Hello,

We do contract weeding and crop scouting for small vegetable growers, and we build and repair most of our field equipment ourselves. We now need an autonomous, battery-driven field robot that straddles the crop and carries our tools. We expect to build ten a year.

The wheels must run in furrows 1,200 mm apart and 250 mm wide at the bottom, with two ridges between them. Ridges are 600 mm apart and only 100 mm high. Two rows together measure 700 mm over the leaves and stand up to 550 mm above the furrow floor. Tyres may sink 40 mm.

Our tool frames weigh up to 130 kg. They bolt on from below with two rows of four M10 screws, 200 mm apart in the row, the rows lying across the direction of travel and 1,590 mm apart. They need 48 V at up to 8 A, and CAN.

It should drive at 4 km/h and work four hours on a charge at a mean draw of 600 W. Parked without power, it must hold on a 20° bank with a tool on. Headlands are 3 m deep: it has to turn round there and move sideways to the next furrows.

We want a camera on the centre line, set by hand anywhere from 1.0 to 1.5 m high.

Empty, it may weigh 350 kg. It travels in a trailer with 1.9 m of width, 2.5 m of length and 2.0 m of height inside.

It works in rain and mud, so IP54. Wheels get knocked sideways against concrete edges; allow 1.5 kN. People will lean on its sides and top with 500 N.

There must be an emergency stop at every corner and one by radio. One person must be able to change a battery in the field, lifting no more than 20 kg.

Regards,
Field equipment manager

**Design reasoning**

**What the field and the tool ask for**

The robot may weigh about 310 kg empty, so I size it for 440 kg with a tool. On uneven ground one diagonal can hang free, and then each of the other two wheels carries 440 × 9.81 / 2 = 2.16 kN. The second load case is the 1.5 kN side knock at the tyre's foot. For things hung on the frame I take jolts of 3 g.

**Two pods over the furrows, an open bridge over the crop**

One body over the rows would be simple to seal. But it would take the tool's room and lift the batteries above the bridge, which is 765 mm up. I put batteries, electronics and steering drives into two side pods, 380 mm wide and 1,700 mm long, above the wheels. Each has a bay that hangs between its wheels, so the packs sit only 407 mm above the floor. At crop height 826 mm stays free between the bays.

Four square steel tubes, 50 × 2 mm, join the pods, two at each end. Their centre lines lie 1,590 mm apart, so the lower ones take the tool's screws directly in M10 rivet nuts. With 65 kg on each, spread over four screws, a tube sees about 91 N·m. That is roughly 20 MPa at the screw holes, and 60 MPa in a 3 g jolt, against a yield of 355 MPa.

**Steering all four wheels**

Skid steering needs no steering drives. But it drags the tyres across the ground in every turn, and it cannot move sideways to the next furrows. So every wheel steers, 145° each way; a turn on the spot needs 47° and sideways travel 90°.

The steering axis runs through the tyre's middle, so wheel load and drive force put no lever on it. What remains is tyre scrub, about 0.8 × 2,160 N × 0.07 m = 121 N·m in the worst case and half that on level ground. A 200 W servo motor with a 200:1 planetary gearbox gives 0.64 × 200 × 0.8 = 102 N·m continuously, and the gearbox allows 170 N·m for short spells. At that peak the kingpin's 20 mm stub sees 108 MPa in shear, before its keyway is counted.

The kingpin is turned from 42CrMo4 and runs in two 6208 bearings 100 mm apart. The side knock loads the lower one with 1.5 × 859 / 100 = 12.9 kN, against a static rating of about 18 kN.

**A leg on one side only**

A fork would put a second leg beside the crop. One folded steel channel, outboard of the tyre, keeps the inner side clear, and the wheel comes off with five nuts. The price is bending. Where the channel leaves its head, the side knock gives 825 N·m and the offset wheel load 289 N·m. With a section modulus of about 9,400 mm³ that makes 120 MPa, in S355 steel.

**The drive motor above the tyre**

A motor in line with the hub saves a belt. At 165 mm long, behind a leg whose web stands 118 mm from the wheel's middle, it would reach out to 283 mm. The next row's leaves begin at 250 mm. So the 500 W motor lies across the leg's head, above the tyre. A toothed belt runs down inside the leg from 30 to 42 teeth, and a 40:1 planetary gearbox reaches into the rim.

The wheel gets 1.6 × 1.4 × 40 × 0.92 = 82 N·m, or 1,345 N of push from all four. That covers a rolling resistance of 0.15 and a 9° slope together. A spring-applied 4 N·m brake on each motor holds 4 × 1.4 × 40 / 0.92 = 243 N·m at the wheel. With 2 N·m, the two wheels that still carry when a diagonal hangs free would hold only 996 N, and a 20° bank asks for 1,476 N. It is a holding brake, which the controller frees with a higher voltage than it then needs, so it is no bigger than a common 2 N·m one. The wheel gearbox allows 250 N·m for short spells, which costs about 0.5 kg a wheel over one for 150 N·m.

**Frames that bolt together**

Ten a year pay for no press tools. The frames are sawn tube and laser-cut S355 plate, welded and powder coated. Covers and bays are laser-cut and folded 5052 aluminium. Kingpins, housings and couplings are turned.

A single welded frame would be stiffer, but it would be 1.6 m wide in the weld shop and the coating oven. I weld two narrow side frames and clamp the tubes to them with milled aluminium saddles. Friction alone should not set the track, so a 12 mm dowel enters each tube in each pod. The side knock acts 790 mm below the lower tube, and the tubes are 300 mm apart. The lower dowel therefore takes 1.5 + 1.5 × 790 / 300 = 5.45 kN, which is 227 MPa on the tube's 2 mm wall, still below the yield of S355.

**Keeping water out**

Hoods lift off upwards, and their walls lap over the frame's rails. They lie on sponge strips whose squeeze is set by the flanges of the rivet nuts. Bays and legs drain through duckbill valves, and the pods' ends through a slit.

**Power, stops and cables**

Two bought 48 V, 35 Ah packs, 15 kg each, together hold 3,360 Wh. Each has a fuse and an isolator. Each slides on a tray behind a hatch with six screws, and one socket charges both. Controllers sit on bare aluminium plates that take their heat.

Four red buttons and a radio receiver act on two separate stop chains. These cut the motors' torque and open the main contactor, and the brakes then close by spring. 48 V power crosses inside the upper front tube; 24 V power, stop lines and data cross inside the upper rear one. Two cables hang in a free loop from each pod's end to the leg, to follow the steering. The tool's power and CAN sockets are at the pods' rear ends.

**Building and mending it**

Frames, legs, bays and hoods are welded and coated first. Each leg is then built up with its drive, kingpin and steering as one corner unit. The frames are joined, the corners lifted into their decks and the bays hung below. Electrics, batteries and wheels follow, then hoods, mast and hatches. A corner comes out as a unit. The brake's release lever, for towing, is under the cap of the leg's head.

**Check against the brief**

- Furrows: met; 1,200 mm track, 216 mm tyres.
- Ridges: met; the leg's drain is 118 mm above the furrow floor with the tyre sunk 40 mm. The ridges are 100 mm high, and the leg ends 112 mm short of their crest, which leaves room for the tyre's squash.
- Crop: met; 826 mm wide, and 654 mm high under the mast's foot with the tyres sunk.
- Tool: met; 130 kg, 48 V at 8 A behind a 10 A fuse, and CAN.
- Speed: met; 3,000 rpm / 56 × 1.54 m = 82 m/min, or 4.9 km/h.
- Four hours: met at 600 W, 3,360 / 600 = 5.6 h. Soft soil at full speed draws more and will shorten this.
- 20° bank: met, even if one diagonal hangs free; 1,476 N needed, and two brakes hold 2 × 243 / 0.245 = 1,980 N.
- Headland: met; of the 3 m, the pods' corners sweep 2.32 m in a turn on the spot, and sideways travel takes about 2.02 m. In the turn the cable loops add a little, to be tested.
- Camera: met; lens from 0.77 to 1.73 m.
- Mass: my budget is 270 kg, but the pieces add up to nearer 311 kg. Both are under 350 kg; to be weighed.
- Trailer: met; 1,655 mm over keyboard and isolator knob, about 2,020 mm over the cable loops, 1,744 mm with the camera at its top.
- Side knock: at the tyre's foot, leg, kingpin bearings and dowels hold by calculation; head lid, deck and clamps are to be tested, and the gearbox's maker must confirm that the wheel's bearings take 1.5 × 245 = 368 N·m. Missed where it strikes more than 113 mm ahead of or behind the steering axis, as it then exceeds the steering gearbox's 170 N·m. That can break the steering, so before release a slipping clutch that lets go below this limit, but above the 121 N·m of scrub, must replace the rigid coupling on the kingpin. The kingpin then needs its own angle sensor, and the room for both has to be worked out. The model has neither yet: it still shows the rigid couplings, with no angle sensors on the kingpins.
- Leaning: the waist rail sees about 75 MPa; dents in the 1.5 mm skins and the push on the hoods' seats are to be tested. If dents stay, the hoods need ribs inside.
- IP54: missed as drawn; the slits at the pods' ends are up to 2.5 mm wide, and IP5X lets no 1 mm wire in. They need a sponge seal and a duckbill valve, which the model lacks; then the whole robot is to be tested.
- Stops: met; four buttons on the robot, and one on the hand transmitter, which is bought as a pair with the receiver and goes out with the robot.
- Battery change: met; 15 kg.

Weak spots: there is no suspension, so the open bridge must twist and the soft tyres do the rest. What that puts on tubes, rails and welds with one diagonal free has yet to be worked out, before any robot is released. The steering has no brake. A side blow of about 4 kN at the axle would probably dent the head's lid. There are no lifting eyes, so slings go round the tubes beside the pods, at the rear with the green plate taken off.

design.py (build123d, millimetres) builds the pieces and their assembly, and ends with product, the parts list, where each made piece names the folder of its shop programs. Its other words: bodies: what moves as one, the first standing still; joins: how the copies of a body hold; joints: a tree, each at 0 in the pose drawn; stops: copies that meet at the end of a range; couples: gears, screws, belts and cables; rolls: how it runs on the floor; order: each copy with the way it comes from, and how far; show: about six seconds of the product at work; along: threaded on before the wire is fixed; carries: the load of its use; yearly: how many are made in a year; spec: the ratings, loads, sizes and flows of such a product; drives: what moves each axis; tools: tool points with their payload; harnesses: wires and cables with their ends, holds and runs, cut to length; tolerances: datums, sizes and fits that matter, by piece. Part 1 of 4:

FILE: design.py
"""Straddling field robot: two side pods on four steered and driven wheels, joined by an open bridge with a camera mast."""

import math
from functools import cache

from build123d import *


# ---------------------------------------------------------------- main sizes
# In a pod or leg, x runs outboard from the wheel plane. Names that end in _Z are heights above the floor.
TRACK = 1200
WHEELBASE = 1280
POD_W, POD_L, POD_H = 380, 1700, 410
POD_Z = 750
ROOF_Z = POD_Z + POD_H
STEER_RANGE = 145  # each way
SKIN, SKIN_R = 2, 2  # aluminium sheet and its inside bend radius
COVER_T = 1.5  # hoods, inner panels and leg covers
PLATE, PLATE_R = 3, 3  # aluminium plates that carry
FOAM, FOAM_FITTED = 3, 2  # sponge gaskets, free and squeezed
THIN_FOAM, THIN_FOAM_FITTED = 1.5, 1
RAIL_FOAM = 2  # squeezed to the height of a rivet nut's flange
TAPE_W, NARROW_TAPE_W = 15, 10

# ---------------------------------------------------------------- standard parts
CLEAR = {3: 3.4, 4: 4.5, 5: 5.5, 6: 6.6, 8: 9, 10: 11, 12: 12.3, 16: 16.3, 22: 22.3}
WIDE_HOLE = 7.5  # for M6 in covers that meet a weldment
PITCH = {3: 0.5, 4: 0.7, 5: 0.8, 6: 1, 8: 1.25, 10: 1.5, 12: 1.75}
CAP_HEAD = {3: 5.5, 4: 7, 5: 8.5, 6: 10, 8: 13}  # ISO 4762
BUTTON_HEAD = {4: 7.6, 6: 10.5, 8: 14}  # ISO 7380
SUNK_HEAD = 2.24  # ISO 10642, in diameters
CLINCH = {4: (5.4, 7.9, 2), 6: (8.7, 11, 4)}  # hole, body, height
RIVET_NUT = {6: (9, 12, 12), 8: (11, 15, 14), 10: (13, 17, 16)}  # hole, flange, length as set
RIVET_FLANGE = 1.5
STANDOFF_D, STANDOFF_L = 4.2, 12
KEY_W, KEY_IN_SHAFT, KEY_IN_HUB = 6, 3.5, 2.8  # DIN 6885 A
PULLEY_KEY_L, STEER_KEY_L = 25, 32
WIDE_WASHER = (8.4, 24, 2)  # ISO 7093 M8
THICK_WASHER = (8.4, 23, 4)  # DIN 6340 M8
TRIPOD_THREAD, SURVEY_THREAD = (6.35, 1.27), (15.875, 2.309)  # 1/4-20 and 5/8-11 UNC
WASHER_T = 1.6  # ISO 7089 M6 and M8
GROMMET_HOLE, GROMMET_BORE = 32, 24
DRAIN_HOLE = 10
PILOT_PLAY = 0.7  # of a spigot in a laser-cut, powder-coated hole

# ---------------------------------------------------------------- wheel: 20x8.00-10 tractor tyre, rim 5 x 112
TYRE_D, TYRE_W, TYRE_WALL = 490, 216, 7
AXLE_Z = TYRE_D / 2
LUGS, LUG_H, LUG_W, LUG_SWEEP = 16, 18, 24, 80
BEAD_D, RIM_W, RIM_T, RIM_FLANGE_D, RIM_WELL_D = 254, 170, 2, 284, 214
DISC_X, DISC_T = -8, 4  # hub face
STUDS, STUD_PCD, HUB_PILOT = 5, 112, 66.5
WHEEL_THREAD, NUT_SEAT, SEAT_BOSS = (12, 1.5), (14, 18), 2  # hole and mouth of the rim's 60 degree seats
SEAT_DEPTH, WHEEL_NUT_H = (NUT_SEAT[1] - NUT_SEAT[0]) / 2 / math.tan(math.pi / 6), 16

# ---------------------------------------------------------------- leg
LEG_X0, LEG_X1 = 118, 184  # back of the web, edges of the flanges
LEG_L, LEG_T, LEG_R = 166, 4, 8
LEG_Z0, LEG_Z1 = 167, 719
FOOT_T, LID_T = 2, 6
DOUBLER = (138, 146, 3)
LID_Z = LEG_Z1 + LID_T
HEAD_X0, HEAD_Z0 = -181, 550
HEAD_L, HEAD_T, HEAD_R = 136, 2, 4
HEAD_OPENING = (96, 112)
SOCKET_X, SOCKET_Z = 20, 633
COVER_SKIRT, CAP_SKIRT = 26, 40
COVER_PLAY = 0.5  # between a skirt and its rivet nuts, for the coat and the leg's tolerance
COVER_SCREWS = [(174, 262), (174, 648)]  # x, z
CAP_SCREWS = [(-168, 570), (-168, 690)]
STOP_PIN_X, STOP_PIN_D, STOP_PIN_L, BUFFER_D = 110, 14, 23, 22
STOP_BLOCK, STOP_BLOCK_X, STOP_SCREW_Y = (25, 90, 20), -99, 28

# ---------------------------------------------------------------- wheel drive
BELT_PITCH, BELT_W, BELT_BACK, BELT_CORD = 5, 15, 1.7, 0.57  # HTD 950-5M
BELT_CENTRES = 385
MOTOR_TEETH, WHEEL_TEETH, HUB_RATIO = 30, 42, 40
MOTOR_Z = AXLE_Z + BELT_CENTRES
MOTOR_W, MOTOR_L, MOTOR_PILOT, MOTOR_PCD, MOTOR_ADJUST = 80, 165, 70, 90, 4
SHAFT_D, SHAFT_SHOULDER, SHAFT_END, SHAFT_KEY = 19, 6, 37, 22  # both pulley shafts, from the back of the web
PULLEY_L, PULLEY_HUB = 32, 10
HUB_SPIGOT, HUB_PCD, HUB_SCREWS = 90, 120, 6

# ---------------------------------------------------------------- steering
BEARING_BORE, BEARING_D, BEARING_W, BEARING_SPAN = 40, 80, 18, 100  # 6208
JOURNAL_D = BEARING_BORE - 0.02  # g6
END_PLAY = 0.2  # under the circlip; the robot's weight takes it up
BEARING_SEAT = BEARING_D - 0.03  # N6
SEAL_BORE, SEAL_W = 50, 8
CIRCLIP_GROOVE, CIRCLIP_T = (37.5, 1.85), 1.75  # DIN 471
KINGPIN_FLANGE, KINGPIN_FLANGE_T, KINGPIN_PCD, KINGPIN_SCREWS, KINGPIN_SPIGOT = 116, 12, 90, 6, 40
KINGPIN_BORE = (24, 115)
NUT_RING = (114, 68, 10)
STUB_D, STUB_L, STUB_FILLET = 20, 36, 1.5
STUB_Z = POD_Z + BEARING_SPAN + BEARING_W + 6
HOUSING_FLANGE, HOUSING_PILOT, HOUSING_PCD, HOUSING_SCREWS, HOUSING_SKIRT, HOUSING_H = 160, 120, 140, 6, 19, 118
BRACKET_BORE, BRACKET_D, BRACKET_H, BRACKET_PCD, BRACKET_FOOT, BRACKET_TOP = 86, 96, 84, 108, 8, 8
BRACKET_Z = POD_Z + HOUSING_H
GEARBOX_Z = BRACKET_Z + BRACKET_H
GEARBOX_D, GEARBOX_L, GEARBOX_PILOT, GEARBOX_PCD, GEARBOX_SHAFT, STEER_RATIO = 80, 115, 60, 70, 40, 200
SERVO_W, SERVO_L, SERVO_PILOT, SERVO_PCD, SERVO_SHAFT, SERVO_FLANGE = 60, 80, 50, 70, 14, 7
COUPLING_D, COUPLING_L, COUPLING_SLIT, COUPLING_Z = 50, 73, 2, STUB_Z + 1
PINCH_X, PINCH_SEAT, PINCH_Z, PINCH_BORE = -17, 9, (9.5, 26.5), 14  # the coupling's screws, from either end

# ---------------------------------------------------------------- side frame and bridge
TUBE_W, TUBE_H, TUBE_T = 30, 50, 1.5
RAIL_T = 2.5  # wall of the lower rails, which take the ground's twist
FRAME_X = POD_W / 2 - COVER_T - RIVET_FLANGE
RAIL_X = FRAME_X - TUBE_W / 2
WAIST_Z, WAIST_H = 915, 60
BAR, BAR_T, BAR_L = 50, 2, 1050
BAR_Y, BAR_Z = 795, (790, 1090)
BULKHEAD_T, BULKHEAD_H = 4, 390
BULKHEAD_Y = BAR_Y - BAR / 2
RAIL_Y = BULKHEAD_Y - BULKHEAD_T
CROSS_Y, DECK_T = 540, 6
BRIDGE_PLATE_L, BRIDGE_PLATE_T = 76, 2
CLAMP, CLAMP_X, CLAMP_HOLES, CLAMP_GAP = (60, 80, 60), -115, (36, 65), 4
CLAMP_SLOT = BAR + 1
CLAMP_PLATE = (2 * (FRAME_X - TUBE_W + CLAMP_X), 80, 8)  # it reaches the inner rail
DOWEL_D, DOWEL_L = 12, 16
DOWEL_SEAT = DOWEL_D - 0.02  # P7
TOOL_NUT_X = (-300, -100, 100, 300)  # M10 under both lower crossbars, for the implement
HOOD_SCREW_Y = (60, 400, 720)
OUTER_SCREW_Z, INNER_SCREW_Z = POD_Z + TUBE_H / 2, WAIST_Z + 19
GREEN_W, GREEN_FOOT_W, GREEN_Z0, GREEN_NOTCH_Z, GREEN_LIP, GREEN_SCREW_X = 816, 768, 752, 820, 45, 360
TYPE_PLATE, TYPE_PLATE_X = (85, 45, 1), -286

# ---------------------------------------------------------------- covers
HOOD_R, HOOD_SEAM, HOOD_INNER_Z, HOOD_CUT_Z = 6, 2, 924, 1122
LAP_W = 40
HOOD_REST, REST_Y = (20, 30), (150, 650)  # legs and length of the angles on which a hood sits
PANEL_L = 2 * RAIL_Y - 3
PANEL_SLOPE, PANEL_LAP = 13, 17  # rise of the inner panel's shoulder, and its lap behind the waist rail
NOTCH_W, NOTCH_H = 70, 62
NOSE_Y = POD_L / 2 - SKIN - 1  # face that carries the glands
GLAND_Z, BREATHER_Z = 776, 801
NOSE_SCREW = (140, 732)  # x, y
LAMP_Z, BEZEL, LAMP_FACE, LAMP_SCREWS, LAMP_FLANGE = 892, (165, 146), (110, 114), (148, 131), (160, 141)
LAMP_BOSS = 6
BUTTON_Y, BUTTON_TRAVEL, START_AT = 690, 4, (0, 560)
AERIAL_AT = (12, 815)

# ---------------------------------------------------------------- battery bay
BAY_Z, BAY_L = 370, 700
BAY_H = POD_Z - RIVET_FLANGE - BAY_Z
BAY_SCREW_Y, BAY_FLANGE, BAY_REACH = (370, 460), 26, CROSS_Y - 5
HATCH_SPACER = (8.4, 14, FOAM_FITTED)
HATCH, HATCH_OPENING, HATCH_SCREWS, HATCH_Z = (520, 320), (460, 260), (496, 296), 532
PORT_Y, PORT_Z, LOW_PORT_Z = 302, 660, 480  # breather ahead of the hatch, isolator behind it; below, the charge socket or a second breather
BATTERY = (200, 400, 170)
TRAY_W, TRAY_LIP, TRAY_HOLE_X, STRAP_Y, STRAP_W = 270, 25, 120, 140, 30
TRAY_FRONT, TRAY_GRIP, TRAY_SCREW = 180, (160, 70), (160, 190)  # from the pack's middle
BUFFER, BUFFER_FITTED = 10, 7  # sponge at the pack's ends
TRAY_Y = BATTERY[1] / 2 + BUFFER_FITTED + SKIN
RUNNER_Y, RUNNER_H, RUNNER_LIP, RUNNER_PLAY = 175, 31, 10, 1.5
PACK_FUSE_Z, BAY_TIE_Y, BAY_TIE_Z, CHARGE_TIE = 630, 180, 690, (60, 580)
STRAP = (BATTERY[0] / 2 + 0.5, TRAY_HOLE_X + 12, FOAM_FITTED + BATTERY[2])  # inner face, toe, height
TRAY_X, TRAY_Z = SKIN - FRAME_X + TRAY_W / 2, BAY_Z + SKIN + RUNNER_H  # the tray stops against the inner wall
BATTERY_Z = TRAY_Z + SKIN + FOAM_FITTED

# ---------------------------------------------------------------- mast and roof
MAST, MAST_L, MAST_Z = 50, 1004, 701
MAST_Y = -(BAR_Y + BAR / 2 + MAST / 2)
SLOT_W, SLOT_LIP, SLOT_ROOM, SLOT_DEPTH, SLOT_NUT_L = 10, 4, 20, 14.5, 20  # slot 10
SLIDER_HOLES = [(0, 0), (0, SLOT_NUT_L)]  # knob and guide pin
KNOB_Z, SHELF_H, SHELF_L, SHELF_W, SHELF_T = 1383, 39, 50, 30, 4
CAMERA, CAMERA_OUT = (122, 30, 30), 35
SPACER_D, SPACER_L, SLEEVE_HOLE = 14, 15, 14.5
ANTENNA_AT, ANTENNA_W, ANTENNA_H, ANTENNA_TURN = (-20, -330), 140, 85, -15
ANTENNA_PLATE, ANTENNA_PLATE_AT, ANTENNA_FEET = (230, 350), (-65, -430), (206, 326)
KEYBOARD, KEYBOARD_AT, KEYBOARD_FEET = (550, 180, 20), (-35, -150), (240, 120)
DISPLAY, DISPLAY_AT, VESA = (305, 210, 30), (-15, 120), (100, 100)
CLIP_BORE, CLIP_H, TIE_MOUNT_H = 5, 5, 5
LEAD_IN, LEAD_IN_D = (110, 1020), 4.5  # y, z of the display's cable in the right inner wall

# ---------------------------------------------------------------- electrics
SHELF_Z = POD_Z + TUBE_H + SKIN  # top of the equipment plates
SHELF_LIP, UNIT_FLANGE = 22, 3
CONTROLLER_Y = 385
BOARD, BOARD_CORNER, BOARD_HOLES, BOARD_AT = (100, 180, 1.6), 3, (88, 84), (-62, -20)
JUNCTION, JUNCTION_HOLES, JUNCTION_AT = (46, 130, BOARD[2]), (34, 118), (-45, -215)
POWER_X, CONTROL_X = 143, -143
GROMMETS = [(132, 318), (-105, 290)]  # power, CAN
TIE_SLOT, TIE_BRIDGE = (9, 4), 13
POWER_TIES = (-460, -315, -170, -80, 20, 120, 230, 460)
CONTROL_TIES = (-510, -395, -275, -130, 0, 120, 220, 365, 510)
CORNER_TIE = (52, 505)
CHOPPER_TIES = [(8, -130), (8, 10)]
BUS_BAR, BUS_BAR_STEP = (18, 2), 40  # section; its step down from the contactor's stud
POST_X, POST_TIES, BRACE_TIE, BRACE_LEAN = -81, (880, 1000), (108, 888), 38  # on a bulkhead


def grid(w, h, nx=2, ny=2):
    """Points of a centred pattern, w and h apart."""
    return [((i - (nx - 1) / 2) * w, (j - (ny - 1) / 2) * h) for i in range(nx) for j in range(ny)]


def circle(pcd, count, start=0):
    """Points of a bolt circle."""
    turns = [math.radians(start + 360 * k / count) for k in range(count)]
    return [(pcd / 2 * math.cos(a), pcd / 2 * math.sin(a)) for a in turns]


def shifted(points, by):
    return [(x + by[0], y + by[1]) for x, y in points]


X, Y, Z = Vector(1, 0, 0), Vector(0, 1, 0), Vector(0, 0, 1)
LEFT, RIGHT, FRONT, REAR = -1, 1, -1, 1
SIDES = (LEFT, RIGHT)
CORNERS = [(side, end) for side in SIDES for end in (FRONT, REAR)]

MOTOR_HOLES = circle(MOTOR_PCD, 4, 45)
HUB_HOLES = circle(HUB_PCD, HUB_SCREWS, 30)
STUD_HOLES = circle(STUD_PCD, STUDS, 90)
KINGPIN_HOLES = circle(KINGPIN_PCD, KINGPIN_SCREWS)
HOUSING_HOLES = circle(HOUSING_PCD, HOUSING_SCREWS, 30)
BRACKET_HOLES = circle(BRACKET_PCD, 4, 45)
GEARBOX_HOLES = circle(GEARBOX_PCD, 4, 45)
SERVO_HOLES = circle(SERVO_PCD, 4, 45)
PINCH_HOLES = [(PINCH_X, z) for z in (*PINCH_Z, *[COUPLING_L - z for z in PINCH_Z])]
DOWEL_HOLES = grid(TRACK + 2 * CLAMP_X, 0, 2, 1)
GREEN_HOLES = grid(2 * GREEN_SCREW_X, 0, 2, 1)
DECK_TAPS = [(s * NOSE_SCREW[0], WHEELBASE / 2 - NOSE_SCREW[1]) for s in (-1, 1)]
STOP_HOLES = grid(0, 2 * STOP_SCREW_Y, 1)
LAMP_HOLES = [p for p in grid(LAMP_SCREWS[0] / 2, LAMP_SCREWS[1] / 2, 3, 3) if any(p)]
HATCH_HOLES = grid(HATCH_SCREWS[0] / 2, HATCH_SCREWS[1], 3)
TRAY_HOLES = shifted(grid(0, 2 * TRAY_SCREW[1], 1), (TRAY_SCREW[0], 0))
STRAP_HOLES = grid(2 * TRAY_HOLE_X, 2 * STRAP_Y)
SHELF_SCREW_X = (-110, 0, 110)
BAY_HOLE_Y = sorted(s * y for s in (-1, 1) for y in BAY_SCREW_Y)
DRAIN_HOLES = grid(0, BAY_L - 50, 1)
RAIL_HOLE_Y = sorted(s * y for s in (-1, 1) for y in HOOD_SCREW_Y)
BOARD_POSTS = grid(*BOARD_HOLES, 2, 3)
JUNCTION_POSTS = grid(*JUNCTION_HOLES)
POSTS = {LEFT: shifted(BOARD_POSTS, (-BOARD_AT[0], BOARD_AT[1])), RIGHT: shifted(JUNCTION_POSTS, JUNCTION_AT)}
ANTENNA_HOLES = shifted(grid(*ANTENNA_FEET), ANTENNA_PLATE_AT)
KEYBOARD_HOLES = shifted(grid(*KEYBOARD_FEET), KEYBOARD_AT)
DISPLAY_HOLES = shifted(grid(*VESA), DISPLAY_AT)

# Bought units on the equipment plates: case, screw holes, and each copy's side, x and y.
UNITS = {
    "Motor controller": ((146, 110, 34), grid(158, 80), [(side, 0, end * CONTROLLER_Y) for side, end in CORNERS]),
    "Fuse block": ((60, 100, 20), grid(0, 112, 1), [(side, 70, -240) for side in SIDES]),
    "Bridge fuse": ((60, 24, 20), grid(72, 0, 2, 1), [(LEFT, 86, -125)]),
    "Contactor": ((54, 56, 56), grid(0, 68, 1), [(LEFT, 70, -30)]),
    "Auxiliary fuse": ((24, 60, 20), grid(0, 72, 1), [(LEFT, 70, 65)]),
    "Charge fuse": ((24, 60, 20), grid(0, 72, 1), [(RIGHT, 74, 62)]),
    "Converter": ((74, 76, 32), grid(0, 88, 1), [(LEFT, 60, 175)]),
    "Brake chopper": ((80, 110, 60), grid(56, 122), [(LEFT, -72, 190)]),
    "Radio receiver": ((60, 86, 35), grid(0, 98, 1), [(LEFT, -40, -215)]),
    "Computer": ((166, 130, 55), grid(178, 90), [(RIGHT, -10, 175)]),
    "Satellite receiver": ((56, 80, 25), grid(68, 0, 2, 1), [(RIGHT, -80, -60)]),
    "Inertial unit": ((36, 40, 22), grid(0, 52, 1), [(RIGHT, -10, -40)]),
    "Router": ((74, 70, 25), grid(86, 0, 2, 1), [(RIGHT, 65, -40)]),
}

# Mouths of the sockets: across, high, deep.
MOUTHS = {
    "pluggable 5.08 5": (25.8, 15.4, 8), "pluggable 5.08 3": (15.6, 15.4, 8), "pluggable 5.08 2": (10.6, 15.4, 8),
    "Micro-Fit 2x6": (19.3, 7.3, 6), "Micro-Fit 2x4": (13.3, 7.3, 6), "Micro-Fit 2x3": (10.3, 7.3, 6), "Micro-Fit 2x2": (7.3, 7.3, 6), "Micro-Fit 2x1": (7.3, 4.3, 6),
    "MR60": (19.4, 8.4, 8), "XT60": (15.9, 8.6, 8), "SB50": (35.9, 16.4, 15),
    "USB-A": (16.4, 8.4, 12), "USB-C": (12.4, 6.9, 6.5), "RJ45": (13.9, 13.4, 13), "SMA": (8.4, 8.4, 4),
}

# Sockets of each bought unit: plug, middle of the mouth, way out.
SOCKETS = {
    "Motor controller": {
        "drive": ("pluggable 5.08 5", (52, -55, 13), -Y), "steer": ("pluggable 5.08 3", (22, -55, 13), -Y),
        "steer_encoder": ("Micro-Fit 2x3", (0, -55, 13), -Y), "drive_encoder": ("Micro-Fit 2x4", (-52, -55, 13), -Y),
        "power": ("XT60", (0, 55, 13), Y), "can": ("Micro-Fit 2x6", (24, 55, 13), Y)},
    "Drive motor": {
        "phases": ("MR60", (0, 22, -MOTOR_L), -Z), "brake": ("Micro-Fit 2x1", (0, 2, -MOTOR_L), -Z), "encoder": ("Micro-Fit 2x4", (0, -20, -MOTOR_L), -Z)},
    "Battery": {"power": ("SB50", (0, 30, 190), Y), "can": ("Micro-Fit 2x2", (-38, 30, 190), Y)},
    "Fuse block": {
        "front": ("XT60", (-30, 0, 11), -X), "rear": ("XT60", (30, 0, 11), X), "chopper": ("XT60", (-30, -20, 11), -X), "tool": ("XT60", (30, -20, 11), X),
        "precharge": ("Micro-Fit 2x1", (-30, -40, 11), -X)},
    "Brake chopper": {"bus": ("XT60", (26, 55, 13), Y)},
    "Contactor": {"coil": ("Micro-Fit 2x1", (-27, 0, 40), -X)},
    "Converter": {"in": ("pluggable 5.08 3", (37, 0, 13), X), "out": ("pluggable 5.08 2", (-37, 0, 13), -X)},
    "Radio receiver": {"io": ("Micro-Fit 2x4", (-30, 0, 15), -X), "aerial": ("SMA", (0, 0, 37), Z)},
    "Computer": {
        "receiver": ("USB-A", (-70, -65, 14), -Y), "inertial": ("USB-A", (0, -65, 14), -Y), "lan": ("RJ45", (60, -65, 14), -Y),
        "power": ("pluggable 5.08 2", (-83, -30, 14), -X), "can": ("Micro-Fit 2x2", (-83, 0, 14), -X), "tool": ("Micro-Fit 2x2", (-83, 45, 30), -X),
        "display": ("USB-C", (-30, -65, 36), -Y)},
    "Satellite receiver": {"usb": ("USB-C", (0, 40, 14), Y), "antenna": ("SMA", (0, -40, 14), -Y)},
    "Inertial unit": {"usb": ("USB-C", (0, 20, 14), Y)},
    "Router": {"lan": ("RJ45", (-15, 35, 14), Y), "aerial": ("SMA", (0, 0, 26), Z)},  # powered over its network cable
    "Lamp": {"io": ("Micro-Fit 2x1", (0, 0, -35), -Z)},
    "Stop button": {"io": ("Micro-Fit 2x2", (0, 0, -30), -Z)},
    "Start button": {"io": ("Micro-Fit 2x2", (0, 0, -14), -Z)},
    "Camera": {"usb": ("USB-C", (-CAMERA[0] / 2, 4, CAMERA[2] / 2), -X)},
    "Keyboard": {"usb": ("USB-C", (-200, KEYBOARD[1] / 2, 9), Y)},
    "Display": {"keyboard": ("USB-A", (-DISPLAY[0] / 2, -10, 14), -X), "camera": ("USB-A", (-DISPLAY[0] / 2, 25, 14), -X), "host": ("USB-C", (-DISPLAY[0] / 2, 60, 14), -X)},
    "Stub aerial": {"coax": ("SMA", (0, 0, -16), -Z)},
    "Antenna": {"coax": ("SMA", (35, -45, 14), -Y)},
}


def stop_pins(n):
    """Both stop chains into and out of their n-th switch."""
    return [f"STOP_{chain}{m}" for m in (n, n + 1) for chain in "AB"]


# Nets on the boards' connectors, from pin 1.
LAMP_PINS, CAN_PINS = ["LAMP_24V", "LAMP_LOW"], ["CANL", "CANH"]
DRIVE_BUS_PINS = ["LOGIC_24V", "STO_A", "STO_B", *CAN_PINS, "GND"]
LINK_PINS = ["PC_24V", "LAMP_24V", "LOGIC_24V", "STOP_A3", "STOP_B3", "STO_A", "CANL", "GND", "LAMP_LOW", "GND", "STOP_A6", "STOP_B6", "STO_B", "CANH"]
BOARD_PINS = {
    "J1": ["+24V_IN", "GND"], "J2": ["COIL", "GND"], "J3": ["AUX_48V", "BUS_TAP"], "J4": stop_pins(1), "J5": ["RADIO_24V", "GND", *stop_pins(0), *CAN_PINS[::-1]],
    "J6": LAMP_PINS, "J7": DRIVE_BUS_PINS, "J8": LINK_PINS, "J10": stop_pins(2), "J11": ["RADIO_24V", "START", "RADIO_24V", "READY_LOW"],
}
JUNCTION_PINS = {"J1": LINK_PINS, "J2": ["PC_24V", "GND"], "J3": stop_pins(3), "J4": DRIVE_BUS_PINS, "J5": stop_pins(4), "J6": LAMP_PINS, "J7": stop_pins(5)}

# Terminal studs: thread, and the two studs' places on the top face.
TERMINALS = {
    "Fuse block": (6, [(0, -32, 20), (0, 32, 20)]),
    **{fuse: (6, [(0, -16, 20), (0, 16, 20)]) for fuse in ("Pack fuse", "Auxiliary fuse", "Charge fuse")},
    "Bridge fuse": (6, [(-16, 0, 20), (16, 0, 20)]),
    "Contactor": (6, [(0, -14, 56), (0, 14, 56)]),
}
PACK_FUSE_HOLES = UNITS["Auxiliary fuse"][1]
STUD_L, LUG_T = 14, BUS_BAR[1]
ISOLATOR, ISOLATOR_STUDS = (56, 56, 40), [(0, -15), (0, 15)]


# ---------------------------------------------------------------- sketches
UP = (Align.CENTER, Align.CENTER, Align.MIN)
DOWN = (Align.CENTER, Align.CENTER, Align.MAX)
CUT = Mode.SUBTRACT


def level(z):
    return Plane.XY.offset(z)


def face(points, plane=Plane.XY, radii=None):
    """A polygon on a plane; radii rounds its corners, one value for each."""
    area = sum(a[0] * b[1] - a[1] * b[0] for a, b in zip(points, points[1:] + points[:1]))
    with BuildSketch(plane) as sketch:
        Polygon(*(points if area > 0 else points[::-1]), align=None)
        for point, radius in zip(points, radii or ()):
            if radius:
                fillet(sketch.vertices().sort_by_distance((*point, 0))[0], radius)
    return sketch.sketch


def half_section(points, radii=None):
    """The (radius, z) outline of a round piece."""
    return face(points, Plane.XZ, radii)


def folded(points, t, r, plane):
    """Section of a folded sheet. The points run along one face, and the metal lies on their left."""
    line = [Vector(p) for p in points]
    ways = [(b - a).normalized() for a, b in zip(line, line[1:])]
    pairs = list(zip(ways[:1] + ways, ways + ways[-1:]))
    back = [p + Z.cross(a + b) * (t / (1 + a.dot(b))) for p, (a, b) in zip(line, pairs)]
    turns = [round(a.cross(b).Z, 6) for a, b in pairs]
    near = [turn and (r + t if turn > 0 else r) for turn in turns]
    far = [turn and (r if turn > 0 else r + t) for turn in turns]
    return face([*points, *[(p.X, p.Y) for p in back[::-1]]], plane, near + far[::-1])


def discs(points, d, plane=Plane.XY):
    with BuildSketch(plane) as sketch:
        with Locations(*points):
            Circle(d / 2)
    return sketch.sketch


def disc(d, z=0):
    return discs([(0, 0)], d, level(z))


def pads(points, w, h, r=0, plane=Plane.XY):
    with BuildSketch(plane) as sketch:
        with Locations(*points):
            RectangleRounded(w, h, r) if r else Rectangle(w, h)
    return sketch.sketch


def pad(w, h, r=0, z=0):
    return pads([(0, 0)], w, h, r, level(z))


def slots(points, length, width, plane=Plane.XY):
    """Slots along the plane's y."""
    with BuildSketch(plane) as sketch:
        with Locations(*points):
            SlotOverall(length, width, rotation=90)
    return sketch.sketch


def tie_bridges(points, plane=Plane.XY):
    """Two slots for a cable tie at each point."""
    return slots([p for tie in points for p in shifted(grid(TIE_BRIDGE, 0, 2, 1), tie)], *TIE_SLOT, plane)


def hexagon(flats, z=0):
    with BuildSketch(level(z)) as sketch:
        RegularPolygon(flats / 2, 6, major_radius=False)
    return sketch.sketch


def box_tube(w, h, t, plane):
    with BuildSketch(plane) as sketch:
        RectangleRounded(w, h, 2 * t)
        RectangleRounded(w - 2 * t, h - 2 * t, t, mode=CUT)
    return sketch.sketch


def keyed_bore(d):
    """A hub's bore with its DIN 6885 keyway toward +x."""
    with BuildSketch() as sketch:
        Circle(d / 2)
        Rectangle(d / 2 + KEY_IN_HUB, KEY_W, align=(Align.MIN, Align.CENTER))
    return sketch.sketch


def key_seat(d, z, length):
    """The floor of a shaft's DIN 6885 keyway, facing +x."""
    return slots([(0, z)], length, KEY_W, Plane.YZ.offset(d / 2 - KEY_IN_SHAFT))


def across(out):
    """The way that a socket's row of pins runs."""
    return Y if abs(out.X) > 0.5 else X


def mouths(unit):
    """The outline, round its row of contacts, and the depth of each socket of a bought unit."""
    for plug, at, out in SOCKETS.get(unit, {}).values():
        w, h, depth = MOUTHS[plug]
        plane = Plane(at, across(out), out)
        yield pads([(0, 0)], w, h, plane=plane) - pads([(0, 0)], 0.6 * w, 1, plane=plane), depth


def drill_point(d):
    """Length of a 118 degree drill's point."""
    return d / 2 / math.tan(math.radians(59))


# ---------------------------------------------------------------- side frame
def make_lower_rail():
    with BuildPart() as rail:
        extrude(box_tube(TUBE_W, TUBE_H, RAIL_T, Plane.XZ), RAIL_Y, both=True)
        extrude(discs([(y, 0) for y in RAIL_HOLE_Y], RIVET_NUT[6][0], Plane.YZ), TUBE_W, mode=CUT)
        extrude(discs([(0, y) for y in BAY_HOLE_Y], RIVET_NUT[8][0]), -TUBE_H, mode=CUT)
    return rail.part


def make_waist_rail():
    with BuildPart() as rail:
        extrude(box_tube(TUBE_W, WAIST_H, TUBE_T, Plane.XZ), RAIL_Y, both=True)
        extrude(discs([(y, INNER_SCREW_Z - WAIST_Z) for y in RAIL_HOLE_Y], RIVET_NUT[6][0], Plane.YZ), TUBE_W, mode=CUT)
    return rail.part


def make_cross_member():
    with BuildPart() as member:
        extrude(box_tube(TUBE_W, TUBE_H, TUBE_T, Plane.YZ), FRAME_X - TUBE_W, both=True)
        extrude(discs([(x, 0) for x in SHELF_SCREW_X], RIVET_NUT[6][0]), TUBE_H, mode=CUT)
    return member.part


def make_bulkhead():
    """Closes a frame's end and carries two crossbar clamps; its slanted edge braces the upper one."""
    post = CLAMP_X + CLAMP[0] / 2 + 20
    with BuildPart() as plate:
        extrude(face([(-FRAME_X, 0), (FRAME_X, 0), (FRAME_X, 66), (post, BULKHEAD_H), (-FRAME_X, BULKHEAD_H)], radii=[0, 0, 10, 10]), BULKHEAD_T / 2, both=True)
        extrude(face([(post, 14), (145, 14), (145, 62), (post, 330)], radii=[10] * 4), BULKHEAD_T, both=True, mode=CUT)
        extrude(pads([(CLAMP_X - 8, sum(BAR_Z) / 2 - POD_Z)], 50, 190, 20), BULKHEAD_T, both=True, mode=CUT)
        extrude(tie_bridges([(POST_X, z - POD_Z) for z in POST_TIES]), BULKHEAD_T, both=True, mode=CUT)
        extrude(tie_bridges([(0, 0)], Plane((BRACE_TIE[0], BRACE_TIE[1] - POD_Z)).rotated((0, 0, BRACE_LEAN))), BULKHEAD_T, both=True, mode=CUT)
        for z in BAR_Z:
            extrude(discs(shifted(grid(*CLAMP_HOLES), (CLAMP_X, z - POD_Z)), CLEAR[8]), BULKHEAD_T, both=True, mode=CUT)
            extrude(discs([(CLAMP_X, z - POD_Z)], CLEAR[DOWEL_D]), BULKHEAD_T, both=True, mode=CUT)
    return plate.part


def make_bridge_plate():
    """The black strip round the crossbars where they enter a pod."""
    with BuildPart() as plate:
        extrude(pads([(BRIDGE_PLATE_L / 2, BULKHEAD_H / 2)], BRIDGE_PLATE_L, BULKHEAD_H, 2), BRIDGE_PLATE_T / 2, both=True)
        extrude(pads([(0, z - POD_Z) for z in BAR_Z], 2 * BAR + 2, BAR + 2, 4), BRIDGE_PLATE_T, both=True, mode=CUT)
    return plate.part


def deck_blank():
    """Carries a kingpin housing; -y is toward the bulkhead, where the lower clamp plate is welded into its corner."""
    nose, tail = WHEELBASE / 2 - RAIL_Y, WHEELBASE / 2 - CROSS_Y - TUBE_W / 2
    with BuildPart() as deck:
        extrude(pads([(0, (nose + tail) / 2)], 2 * (FRAME_X - TUBE_W), tail - nose, 5), DECK_T / 2, both=True)
        extrude(pads([(CLAMP_X, nose)], CLAMP_PLATE[0] + 3, 2 * CLAMP_PLATE[2], 1.5), DECK_T, both=True, mode=CUT)
        extrude(disc(HOUSING_PILOT + PILOT_PLAY), DECK_T, both=True, mode=CUT)
        extrude(discs(HOUSING_HOLES + shifted(STOP_HOLES, (STOP_BLOCK_X, 0)), CLEAR[8]), DECK_T, both=True, mode=CUT)
    return deck.part


def make_deck():
    with BuildPart() as deck:
        add(deck_blank())
        extrude(discs(DECK_TAPS, 6), DECK_T, both=True, mode=CUT)
    return deck.part


def make_stop_block():
    with BuildPart() as block:
        Box(*STOP_BLOCK)
        with Locations(*STOP_HOLES):
            Hole(8 / 2)
    return block.part


# ---------------------------------------------------------------- bridge
def crossbar(end, tool_nuts=False):
    """A dowel at each end sets the track and takes the wheels' side load."""
    with BuildPart() as bar:
        extrude(box_tube(BAR, BAR, BAR_T, Plane.YZ), BAR_L / 2, both=True)
        extrude(discs(DOWEL_HOLES, CLEAR[DOWEL_D], Plane.XZ), end * BAR, mode=CUT)
        if tool_nuts:
            extrude(discs([(x, 0) for x in TOOL_NUT_X], RIVET_NUT[10][0]), -BAR, mode=CUT)
        if end == FRONT:
            extrude(discs([(0, 0)], CLEAR[8], Plane.XZ), BAR, mode=CUT)
            extrude(discs([(0, 0)], SLEEVE_HOLE, Plane.XZ), -BAR, mode=CUT)
        else:
            extrude(discs(GREEN_HOLES, RIVET_NUT[8][0], Plane.XZ if tool_nuts else Plane.XY), BAR, mode=CUT)
    return bar.part


def make_front_crossbar():
    return crossbar(FRONT, tool_nuts=True)


def make_upper_front_crossbar():
    return crossbar(FRONT)


def make_rear_crossbar():
    return crossbar(REAR, tool_nuts=True)


def make_upper_rear_crossbar():
    return crossbar(REAR)


def make_crossbar_clamp():
    """A saddle that stands clear of the bulkhead, so that its screws, at 8 N m, squeeze the tube."""
    with BuildPart() as clamp:
        Box(*CLAMP, align=UP)
        Box(CLAMP[0], CLAMP_SLOT, BAR - CLAMP_GAP, align=UP, mode=CUT)
        extrude(discs(grid(*CLAMP_HOLES), CLEAR[8]), CLAMP[2], mode=CUT)
    return clamp.part


def clamp_plate_blank():
    with BuildPart() as plate:
        extrude(pad(*CLAMP_PLATE[:2], 4), CLAMP_PLATE[2])
    return plate.part


def make_clamp_plate():
    """Welded behind a bulkhead: it takes a clamp's dowel and four screws of 5 kN, and leads the crossbar's moment into deck and rail."""
    with BuildPart() as plate:
        add(clamp_plate_blank())
        extrude(discs(grid(*CLAMP_HOLES), 8), CLAMP_PLATE[2], mode=CUT)
        extrude(disc(DOWEL_SEAT), CLAMP_PLATE[2], mode=CUT)
    return plate.part


def make_tube_bush():
    """Keeps the harness off the sawn end of an upper crossbar."""
    bore = BAR - 2 * BAR_T
    with BuildPart() as bush:  # its ribs are left out
        extrude(pad(BAR, BAR, 2 * BAR_T), 3)
        extrude(pad(bore, bore, BAR_T), -12)
        extrude(pad(bore - 4, bore - 4, 3), 12, both=True, mode=CUT)
    return bush.part


def make_green_plate():
    """Origin in the middle of its lower edge; its lip lies on the upper crossbar."""
    top = BAR_Z[1] + BAR / 2 + RIVET_FLANGE + SKIN - GREEN_Z0
    with BuildPart() as plate:
        extrude(folded([(GREEN_LIP, top), (0, top), (0, 0)], SKIN, SKIN_R, Plane.YZ), GREEN_W / 2, both=True)
        extrude(pads(grid(GREEN_W, 0, 2, 1), GREEN_W - GREEN_FOOT_W, 2 * (GREEN_NOTCH_Z - GREEN_Z0), 4, Plane.XZ), -SKIN, mode=CUT)
        extrude(discs(shifted(GREEN_HOLES, (0, BAR_Z[0] - GREEN_Z0)), CLEAR[8] + 1, Plane.XZ), -SKIN, mode=CUT)
        extrude(discs(shifted(GREEN_HOLES, (0, SKIN + RIVET_FLANGE + BAR / 2)), CLEAR[8] + 1, level(top)), -SKIN, mode=CUT)
    return plate.part


def make_type_plate():
    with BuildPart() as plate:
        extrude(pad(*TYPE_PLATE[:2], 3), TYPE_PLATE[2])
    return plate.part


def make_narrow_tape(length):
    with BuildPart() as tape:
        extrude(pad(length, NARROW_TAPE_W), RAIL_FOAM)
    return tape.part


# ---------------------------------------------------------------- covers
def hood(side, end, roof_holes=(), lead_in=False):
    """Half a pod's outer wall, roof and inner wall. Origin in the middle of the pod's underside."""
    x, length = POD_W / 2, POD_L / 2 - COVER_T - HOOD_SEAM / 2
    skirt = {side: 0, -side: HOOD_INNER_Z - POD_Z}
    walls = [(x, skirt[RIGHT]), (x, POD_H), (-x, POD_H), (-x, skirt[LEFT])]
    with BuildPart() as shell:
        extrude(folded(walls, COVER_T, HOOD_R, Plane.XZ.offset(-end * HOOD_SEAM / 2)), length, dir=Y * end)
        extrude(pads([(end * POD_L / 2, 0)], POD_L - 2 * RAIL_Y - BULKHEAD_T, 2 * (HOOD_CUT_Z - POD_Z), 5, Plane.YZ), -side * x, mode=CUT)
        extrude(discs([(end * y, OUTER_SCREW_Z - POD_Z) for y in HOOD_SCREW_Y], WIDE_HOLE, Plane.YZ), side * x, mode=CUT)
        extrude(discs([(end * y, INNER_SCREW_Z - POD_Z) for y in HOOD_SCREW_Y], WIDE_HOLE, Plane.YZ), -side * x, mode=CUT)
        for points, d in [([(0, end * BUTTON_Y)], CLEAR[22]), *roof_holes]:
            extrude(discs(points, d, level(POD_H)), -COVER_T, mode=CUT)
        if end == REAR:
            extrude(discs([(side * AERIAL_AT[0], AERIAL_AT[1])], CLEAR[12], level(POD_H)), -COVER_T, mode=CUT)
        if lead_in:
            extrude(discs([(LEAD_IN[0], LEAD_IN[1] - POD_Z)], GROMMET_HOLE, Plane.YZ), -side * x, mode=CUT)
    return shell.part


def make_front_left_hood():
    return hood(LEFT, FRONT)


def make_rear_left_hood():
    return hood(LEFT, REAR, [([START_AT], CLEAR[22])])


def make_front_right_hood():
    return hood(RIGHT, FRONT, [(ANTENNA_HOLES + KEYBOARD_HOLES, CLEAR[4])])


def make_rear_right_hood():
    return hood(RIGHT, REAR, [(DISPLAY_HOLES, CLEAR[4])], lead_in=True)


def make_rear_hood_end():
    x, r = POD_W / 2, HOOD_R + COVER_T
    with BuildPart() as plate:
        extrude(face([(x, POD_H), (-x, POD_H), (-x, 0), (x, 0)], radii=[r, r]), COVER_T)
        extrude(pad(NOTCH_W, 2 * NOTCH_H, 5), COVER_T, mode=CUT)
    return plate.part


def make_front_hood_end():
    lamp = (0, LAMP_Z - POD_Z)
    with BuildPart() as plate:
        add(make_rear_hood_end())
        extrude(pads([lamp], LAMP_FACE[0] + 2, LAMP_FACE[1] + 2, 3), COVER_T, mode=CUT)
        extrude(discs(shifted(LAMP_HOLES, lamp), CLEAR[4]), COVER_T, mode=CUT)
    return plate.part


def make_hood_rest():
    """An angle inside a hood's wall. Four of them seat the hood with its holes at the height of the nuts."""
    leg, length = HOOD_REST
    with BuildPart() as angle:
        extrude(folded([(0, leg), (0, 0), (leg, 0)], SKIN, SKIN_R, Plane.XZ), length / 2, both=True)
    return angle.part


def hoop(inset, t, width):
    """A strip that follows the hood's section, with its outer face that far below the skin's."""
    x, top = POD_W / 2 - inset, POD_H - inset
    with BuildPart() as strip:
        extrude(folded([(x, 90), (x, top), (-x, top), (-x, 205)], t, HOOD_R + COVER_T - inset - t, Plane.XZ), width / 2, both=True)
    return strip.part


def make_lap_packer():
    """Sets the lap strip off the rear hood by the squeezed thickness of the seam's seal."""
    return hoop(COVER_T, FOAM_FITTED, LAP_W / 2)


def make_lap_strip():
    """Lies under the seam between two hoods, and leads its rain to both walls."""
    return hoop(COVER_T + FOAM_FITTED, COVER_T, LAP_W)


def make_seam_seal():
    return hoop(COVER_T + FOAM_FITTED - FOAM, FOAM, TAPE_W)


def make_rail_gasket():
    """Seals the hoods' walls and the inner panel to the rails; the rivet nuts' flanges set its squeeze."""
    with BuildPart() as gasket:
        extrude(pad(PANEL_L, RIVET_NUT[6][1] + 6), RAIL_FOAM)
        extrude(discs([(y, 0) for y in RAIL_HOLE_Y], RIVET_NUT[6][1]), RAIL_FOAM, mode=CUT)
    return gasket.part


def make_inner_panel():
    """Its top edge laps behind the waist rail, and its shoulder sheds the rail's drip outward."""
    rail, back = WAIST_Z - WAIST_H / 2 - POD_Z, COVER_T + TUBE_W + 2 * RIVET_FLANGE
    with BuildPart() as panel:
        extrude(folded([(back, rail + PANEL_LAP), (back, rail - 4), (0, rail - 4 - PANEL_SLOPE), (0, 0)], COVER_T, SKIN_R, Plane.XZ), PANEL_L / 2, both=True)
        extrude(discs([(y, OUTER_SCREW_Z - POD_Z) for y in RAIL_HOLE_Y], WIDE_HOLE, Plane.YZ), COVER_T, mode=CUT)
    return panel.part


def make_nose_floor():
    """Closes a pod's end from below; its upstand carries the glands. Origin under the upstand's outer face."""
    length, upstand, height = NOSE_Y - NOSE_SCREW[1] + 10, 100, BREATHER_Z - POD_Z + SKIN + 14
    with BuildPart() as floor:
        extrude(pads([(0, length / 2)], 2 * FRAME_X, length, 3), SKIN)
        extrude(pad(upstand + 2 * SKIN, 12), SKIN, mode=CUT)  # bend reliefs
        extrude(folded([(0, height), (0, 0), (length, 0)], SKIN, SKIN_R, Plane.YZ), upstand / 2, both=True)
        extrude(discs([(s * NOSE_SCREW[0], NOSE_Y - NOSE_SCREW[1]) for s in (-1, 1)], WIDE_HOLE), SKIN, mode=CUT)
        extrude(discs([(s * SOCKET_X, GLAND_Z - POD_Z + SKIN) for s in (-1, 1)], CLEAR[16], Plane.XZ), -SKIN, mode=CUT)
        extrude(discs([(0, BREATHER_Z - POD_Z + SKIN)], CLEAR[12], Plane.XZ), -SKIN, mode=CUT)
    return floor.part


def make_lamp_bezel():
    with BuildPart() as bezel:
        extrude(pad(*BEZEL, 3), SKIN)
        extrude(pad(LAMP_FACE[0] + 1, LAMP_FACE[1] + 1, 2), SKIN, mode=CUT)
        extrude(discs(LAMP_HOLES, CLEAR[4]), SKIN, mode=CUT)
    return bezel.part


def make_lamp_gasket():
    with BuildPart() as gasket:
        extrude(pad(*LAMP_FLANGE, 4), THIN_FOAM)
        extrude(pad(LAMP_FACE[0] + 2, LAMP_FACE[1] + 2, 3), THIN_FOAM, mode=CUT)
        extrude(discs(LAMP_HOLES, LAMP_BOSS), THIN_FOAM, mode=CUT)
    return gasket.part


def make_lamp():
    proud = THIN_FOAM_FITTED + COVER_T + SKIN + 1
    with BuildPart() as lamp:
        extrude(pad(*LAMP_FLANGE, 4), -7)
        extrude(pad(*LAMP_FACE, 6), -35)
        extrude(pad(*LAMP_FACE, 2), proud)
        extrude(pads(grid(0, LAMP_FACE[1] / 6, 1, 5), LAMP_FACE[0], 1.5, plane=level(proud)), -0.6, mode=CUT)  # flutes of the lens
        extrude(discs(LAMP_HOLES, LAMP_BOSS), THIN_FOAM_FITTED)  # the bosses set the gasket's squeeze
        extrude(discs(LAMP_HOLES, 4), 7, both=True, mode=CUT)
        for mouth, depth in mouths("Lamp"):
            extrude(mouth, -depth, mode=CUT)
    return lamp.part


# ---------------------------------------------------------------- battery bay
def make_bay_shell():
    """Inner wall and floor. Origin in the middle of the bay's underside."""
    with BuildPart() as shell:
        extrude(folded([(BAY_FLANGE - FRAME_X, BAY_H), (-FRAME_X, BAY_H), (-FRAME_X, 0), (FRAME_X - SKIN, 0)], SKIN, SKIN_R, Plane.XZ), BAY_L / 2 - SKIN, both=True)
        extrude(discs([(y, PACK_FUSE_Z - BAY_Z) for _, y in PACK_FUSE_HOLES], 4, Plane.YZ), -FRAME_X, mode=CUT)
        extrude(discs(DRAIN_HOLES, DRAIN_HOLE), SKIN, mode=CUT)
    return shell.part


def make_bay_wall():
    """The outer wall. Origin in the middle of the hatch, on the inner face."""
    low, high = BAY_Z - HATCH_Z, BAY_Z + BAY_H - SKIN - HATCH_Z
    with BuildPart() as wall:
        extrude(folded([(low, 0), (high, 0), (high, SKIN - BAY_FLANGE)], SKIN, SKIN_R, Plane.YZ), BAY_L / 2 - SKIN, both=True)
        extrude(pad(*HATCH_OPENING, 12), SKIN, mode=CUT)
        extrude(discs(HATCH_HOLES, CLINCH[6][0]), SKIN, mode=CUT)
        extrude(discs(shifted([(-PORT_Y, PORT_Z), (PORT_Y, PORT_Z), (PORT_Y, LOW_PORT_Z)], (0, -HATCH_Z)), CLEAR[22]), SKIN, mode=CUT)
    return wall.part


def make_bay_end():
    """Origin under its outer face; the flange at the top hangs it from the rails, and closes the pod's belly."""
    with BuildPart() as plate:
        extrude(folded([(0, 0), (0, BAY_H - SKIN), (BAY_REACH - BAY_L / 2, BAY_H - SKIN)], SKIN, SKIN_R, Plane.YZ), FRAME_X, both=True)
        fillet(plate.edges().filter_by(Axis.Y).group_by(Axis.Z)[0], SKIN)
        extrude(discs([(s * RAIL_X, y - BAY_L / 2) for s in (-1, 1) for y in BAY_SCREW_Y], CLEAR[8] + 1, level(BAY_H)), -SKIN, mode=CUT)
    return plate.part


def make_bay_gasket():
    """Seals the bay to a lower rail; the rivet nuts' flanges set its squeeze."""
    with BuildPart() as gasket:
        extrude(pad(RIVET_NUT[8][1] + 7, 2 * BAY_REACH), RAIL_FOAM)
        extrude(discs([(0, y) for y in BAY_HOLE_Y], RIVET_NUT[8][1]), RAIL_FOAM, mode=CUT)
    return gasket.part


def make_drain_valve():
    """A duckbill below a floor of 2 mm, with its barb above."""
    r = DRAIN_HOLE / 2
    with BuildPart() as valve:  # its slit is left out
        revolve(half_section([(0, -7), (1.5, -7), (r - 1, -1.5), (r + 2, -1.5), (r + 2, 0), (r, 0), (r, SKIN), (r + 0.8, SKIN), (r - 0.5, SKIN + 1.5), (r - 2, SKIN + 1.5), (r - 2, -1), (0, -6)]), Axis.Z)
    return valve.part


def make_hatch():
    with BuildPart() as hatch:
        extrude(pad(*HATCH, 12), SKIN)
        extrude(discs(HATCH_HOLES, WIDE_HOLE), SKIN, mode=CUT)
    return hatch.part


def make_hatch_gasket():
    with BuildPart() as gasket:
        extrude(pad(*HATCH, 12), FOAM)
        extrude(pad(*HATCH_OPENING, 12), FOAM, mode=CUT)
        extrude(discs(HATCH_HOLES, HATCH_SPACER[1]), FOAM, mode=CUT)
    return gasket.part


def make_tray_runner():
    """Guides the tray level with the hatch's sill; its lip keeps the drawn-out tray from tipping. It fits either end; origin in the middle of the bay's floor."""
    web, lip = TRAY_Y + RUNNER_PLAY, RUNNER_H + TRAY_LIP + RUNNER_PLAY
    section = [(web + SKIN - RUNNER_LIP, lip), (web, lip), (web, RUNNER_H), (RUNNER_Y, RUNNER_H), (RUNNER_Y, 0)]
    with BuildPart() as runner:
        extrude(folded(section, SKIN, SKIN_R, Plane.YZ), FRAME_X - SKIN - SKIN_R, both=True)
        extrude(discs([(s * (TRAY_X + TRAY_SCREW[0]), TRAY_SCREW[1]) for s in (-1, 1)], CLINCH[6][0]), RUNNER_H, mode=CUT)
    return runner.part


def make_battery_tray():
    """A drawer with a hand slot in front; it comes out until the pack's own grips are clear of the bay. Origin under the pack's middle."""
    front, (width, height) = TRAY_FRONT + SKIN + SKIN_R + 2, TRAY_GRIP
    with BuildPart() as tray:
        extrude(folded([(-TRAY_Y, TRAY_LIP), (-TRAY_Y, 0), (TRAY_Y, 0), (TRAY_Y, TRAY_LIP)], SKIN, SKIN_R, Plane.YZ.offset(TRAY_FRONT)), -TRAY_FRONT - TRAY_W / 2)
        extrude(folded([(0, 0), (front, 0), (front, height)], SKIN, SKIN_R, Plane.XZ), width / 2, both=True)
        fillet(tray.edges().filter_by(Axis.X).group_by(Axis.Z)[-1], 12)
        extrude(pads([(0, height - 32)], width - 50, 34, 15, Plane.YZ.offset(front)), -SKIN, mode=CUT)
        extrude(discs(TRAY_HOLES, CLEAR[8]), SKIN, mode=CUT)  # for M6, with the runners' play
        extrude(discs(STRAP_HOLES, 6), SKIN, mode=CUT)
    return tray.part


def make_battery_pad():
    with BuildPart() as mat:
        extrude(pad(BATTERY[0] - 4, BATTERY[1] - 4, 8), FOAM)
    return mat.part


def make_battery_buffer():
    """On a tray's lip; it takes up the tolerance of the pack's length."""
    with BuildPart() as tape:
        extrude(pad(BATTERY[0] - 10, TAPE_W), BUFFER)
    return tape.part


def make_battery_strap():
    x, foot, top = STRAP
    with BuildPart() as strap:
        extrude(folded([(-foot, 0), (-x, 0), (-x, top), (x, top), (x, 0), (foot, 0)], SKIN, SKIN_R, Plane.XZ), STRAP_W / 2, both=True)
        extrude(discs(grid(2 * TRAY_HOLE_X, 0, 2, 1), WIDE_HOLE), SKIN, mode=CUT)
    return strap.part


def make_battery():
    with BuildPart() as pack:
        Box(*BATTERY, align=UP)
        fillet(pack.edges().filter_by(Axis.Y), 4)
        extrude(pad(110, 60, 6, BATTERY[2]), 36)
        for mouth, depth in mouths("Battery"):
            extrude(mouth, -depth, mode=CUT)
        for end in (FRONT, REAR):  # grips
            extrude(pads([(0, 130)], 100, 28, 10, Plane.XZ.offset(end * BATTERY[1] / 2)), -end * 15, mode=CUT)
    return pack.part

# ---------------------------------------------------------------- leg
def make_leg_channel():
    """Origin on the wheel axis, at the back of the web."""
    depth, y = LEG_X1 - LEG_X0, LEG_L / 2
    motor = (0, BELT_CENTRES)
    with BuildPart() as channel:
        extrude(folded([(depth, y), (0, y), (0, -y), (depth, -y)], LEG_T, LEG_R, level(LEG_Z0 - AXLE_Z)), LEG_Z1 - LEG_Z0)
        extrude(discs([(0, 0)], HUB_SPIGOT + PILOT_PLAY, Plane.YZ), LEG_T, mode=CUT)
        extrude(discs(HUB_HOLES, CLEAR[8], Plane.YZ), LEG_T, mode=CUT)
        extrude(slots([motor], MOTOR_PILOT + PILOT_PLAY + MOTOR_ADJUST, MOTOR_PILOT + PILOT_PLAY, Plane.YZ), LEG_T, mode=CUT)
        extrude(slots(shifted(MOTOR_HOLES, motor), CLEAR[6] + MOTOR_ADJUST, CLEAR[6], Plane.YZ), LEG_T, mode=CUT)
        extrude(discs(shifted(COVER_SCREWS, (-LEG_X0, -AXLE_Z)), RIVET_NUT[8][0], Plane.XZ), y, both=True, mode=CUT)
    return channel.part


def make_hub_doubler():
    """Leads the overhung wheel's moment from the web into the channel's flanges."""
    with BuildPart() as plate:
        extrude(pad(*DOUBLER[:2], 20), DOUBLER[2])
        extrude(disc(HUB_SPIGOT + 2), DOUBLER[2], mode=CUT)
        extrude(discs(HUB_HOLES, CLEAR[8]), DOUBLER[2], mode=CUT)
    return plate.part


def make_leg_foot():
    depth, y, r = LEG_X1 - LEG_X0, LEG_L / 2, LEG_R + LEG_T
    with BuildPart() as foot:
        extrude(face([(0, y), (0, -y), (depth, -y), (depth, y)], radii=[r, r]), FOOT_T)
        extrude(discs([(depth / 2, 0)], DRAIN_HOLE), FOOT_T, mode=CUT)
    return foot.part


def head_shell(hand):
    """Floor of the motor's room over the tyre, and the wall toward hand * y with the two sockets."""
    y, h = HEAD_L / 2, LEG_Z1 - HEAD_Z0
    with BuildPart() as shell:
        extrude(folded([(hand * (HEAD_T - y), 0), (hand * y, 0), (hand * y, h)][::hand], HEAD_T, HEAD_R, Plane.YZ.offset(HEAD_X0)), LEG_X0 - HEAD_X0)
        extrude(discs(shifted(CAP_SCREWS, (0, -HEAD_Z0)), RIVET_NUT[8][0], Plane.XZ), y, both=True, mode=CUT)
        extrude(discs([(s * SOCKET_X, SOCKET_Z - HEAD_Z0) for s in (-1, 1)], CLEAR[16], Plane.XZ), -hand * y, mode=CUT)
    return shell.part


def make_head_shell_a():
    return head_shell(1)


def make_head_shell_b():
    return head_shell(-1)


def make_head_wall():
    h = LEG_Z1 - HEAD_Z0
    with BuildPart() as wall:
        extrude(face([(HEAD_X0, 0), (LEG_X0, 0), (LEG_X0, h), (HEAD_X0, h)]), HEAD_T / 2, both=True)
        extrude(discs(shifted(CAP_SCREWS, (0, -HEAD_Z0)), RIVET_NUT[8][0]), HEAD_T, both=True, mode=CUT)
    return wall.part


def make_head_frame():
    """Keeps the head's open end square under the wheel's pull, and seats the cap's gasket. The motor passes through it."""
    y, h = HEAD_L / 2 - HEAD_T, LEG_Z1 - HEAD_Z0
    with BuildPart() as frame:
        extrude(face([(-y, HEAD_T), (y, HEAD_T), (y, h), (-y, h)], radii=[HEAD_R, HEAD_R]), HEAD_T)
        extrude(pads([(0, MOTOR_Z - HEAD_Z0)], *HEAD_OPENING, 14), HEAD_T, mode=CUT)
    return frame.part


def make_head_lid():
    half = [(HEAD_X0, -HEAD_L / 2), (LEG_X0, -HEAD_L / 2), (LEG_X0, -LEG_L / 2), (LEG_X1, -LEG_L / 2)]
    radii = [0, 2, LEG_R + LEG_T, 0]
    with BuildPart() as lid:
        extrude(face(half + [(x, -y) for x, y in half[::-1]], radii=radii + radii[::-1]), LID_T)
        extrude(disc(KINGPIN_SPIGOT + PILOT_PLAY), LID_T, mode=CUT)
        extrude(discs(KINGPIN_HOLES, CLEAR[10]), LID_T, mode=CUT)
        extrude(discs([(STOP_PIN_X, 0)], STOP_PIN_D + 0.3), LID_T, mode=CUT)
    return lid.part


def make_stop_pin():
    with BuildPart() as pin:
        Cylinder(STOP_PIN_D / 2, STOP_PIN_L, align=UP)
    return pin.part


def make_stop_buffer():
    with BuildPart() as sleeve:
        Cylinder(BUFFER_D / 2, 16, align=DOWN)
        Hole(STOP_PIN_D / 2 - 0.25)
    return sleeve.part


def make_nut_ring():
    with BuildPart() as ring:
        Cylinder(NUT_RING[0] / 2, NUT_RING[2], align=UP)
        Hole(NUT_RING[1] / 2)
        with Locations(*KINGPIN_HOLES):
            Hole(10 / 2)
    return ring.part


COVER_SIZE = (LEG_L + 2 * (RIVET_FLANGE + COVER_PLAY), LID_Z - LEG_Z0 + FOOT_T + 2)  # inside
COVER_Z = (LID_Z + LEG_Z0 - FOOT_T) / 2
CAP_SIZE = (HEAD_L + 2 * (RIVET_FLANGE + COVER_PLAY), LID_Z - HEAD_Z0 + 2)
CAP_Z = (LID_Z + HEAD_Z0) / 2
COVER_X, CAP_X = LEG_X1 + FOAM_FITTED + COVER_T, HEAD_X0 - FOAM_FITTED - COVER_T  # outer faces


def pan(inside, skirt, screws):
    """A cover with four skirts, lying on its outer face; screws are (y, z) in its two upright skirts."""
    x, y = inside[0] / 2 + COVER_T, inside[1] / 2 + COVER_T
    relief = COVER_T + SKIN_R + 1
    with BuildPart() as cover:
        extrude(folded([(-x, skirt), (-x, 0), (x, 0), (x, skirt)], COVER_T, SKIN_R, Plane.XZ), y - relief, both=True)
        extrude(folded([(-y, skirt), (-y, 0), (y, 0), (y, skirt)], COVER_T, SKIN_R, Plane.YZ), x - relief, both=True)
        extrude(pads(grid(2 * x - COVER_T, 0, 2, 1), COVER_T, inside[1] - 0.6, plane=level(relief)), skirt - relief)  # the skirts close the corners
        extrude(pads(grid(0, 2 * y - COVER_T, 1), inside[0] - 0.6, COVER_T, plane=level(relief)), skirt - relief)
        extrude(discs(screws, CLEAR[8], Plane.YZ), x, both=True, mode=CUT)
    return cover.part


def make_belt_cover():
    return pan(COVER_SIZE, COVER_SKIRT, [(z - COVER_Z, COVER_X - x) for x, z in COVER_SCREWS])


def make_head_cap():
    return pan(CAP_SIZE, CAP_SKIRT, [(z - CAP_Z, x - CAP_X) for x, z in CAP_SCREWS])


def rim_gasket(inside):
    with BuildPart() as gasket:
        extrude(pad(inside[0] - 2, inside[1] - 2, 2), FOAM)
        extrude(pad(inside[0] - 26, inside[1] - 26, 4), FOAM, mode=CUT)
    return gasket.part


def make_belt_cover_gasket():
    return rim_gasket(COVER_SIZE)


def make_head_cap_gasket():
    return rim_gasket(CAP_SIZE)


# ---------------------------------------------------------------- wheel drive: z points outboard from the back of the web
def make_drive_motor():
    """Stator, with the brake and the encoder behind it. The brake's latching release lever is reached under the head cap, for towing."""
    with BuildPart() as motor:
        extrude(pad(MOTOR_W, MOTOR_W, 4), -12)
        extrude(pad(MOTOR_W, MOTOR_W, 18), -100)
        extrude(disc(MOTOR_W - 2), -138)
        extrude(disc(MOTOR_W - 8), -MOTOR_L)
        extrude(disc(MOTOR_PILOT), 3)
        extrude(pads([(0, MOTOR_W / 2 + 4)], 12, 16, plane=level(-113)), -12)
        extrude(discs([(0, MOTOR_W / 2 + 7)], 6, level(-113)), -100)
        extrude(discs([(0, MOTOR_W / 2 + 7)], 12, level(-198)), -20)
        extrude(disc(25.2, 3), -135, mode=CUT)
        extrude(disc(45, -18), -74, mode=CUT)
        extrude(discs(MOTOR_HOLES, 6), -12, mode=CUT)
        for mouth, depth in mouths("Drive motor"):
            extrude(mouth, -depth, mode=CUT)
    return motor.part


def pulley_shaft(inside):
    """A keyed shaft end with a tapped centre, and its journal inside the case."""
    with BuildPart() as shaft:
        extrude(disc(25, SHAFT_SHOULDER), -SHAFT_SHOULDER - inside)
        extrude(disc(SHAFT_D), SHAFT_END)
        chamfer(shaft.edges().sort_by(Axis.Z)[-1], 0.5)
        extrude(key_seat(SHAFT_D, SHAFT_KEY, PULLEY_KEY_L), KEY_W, mode=CUT)
        extrude(disc(8, SHAFT_END), -20, mode=CUT)
    return shaft.part
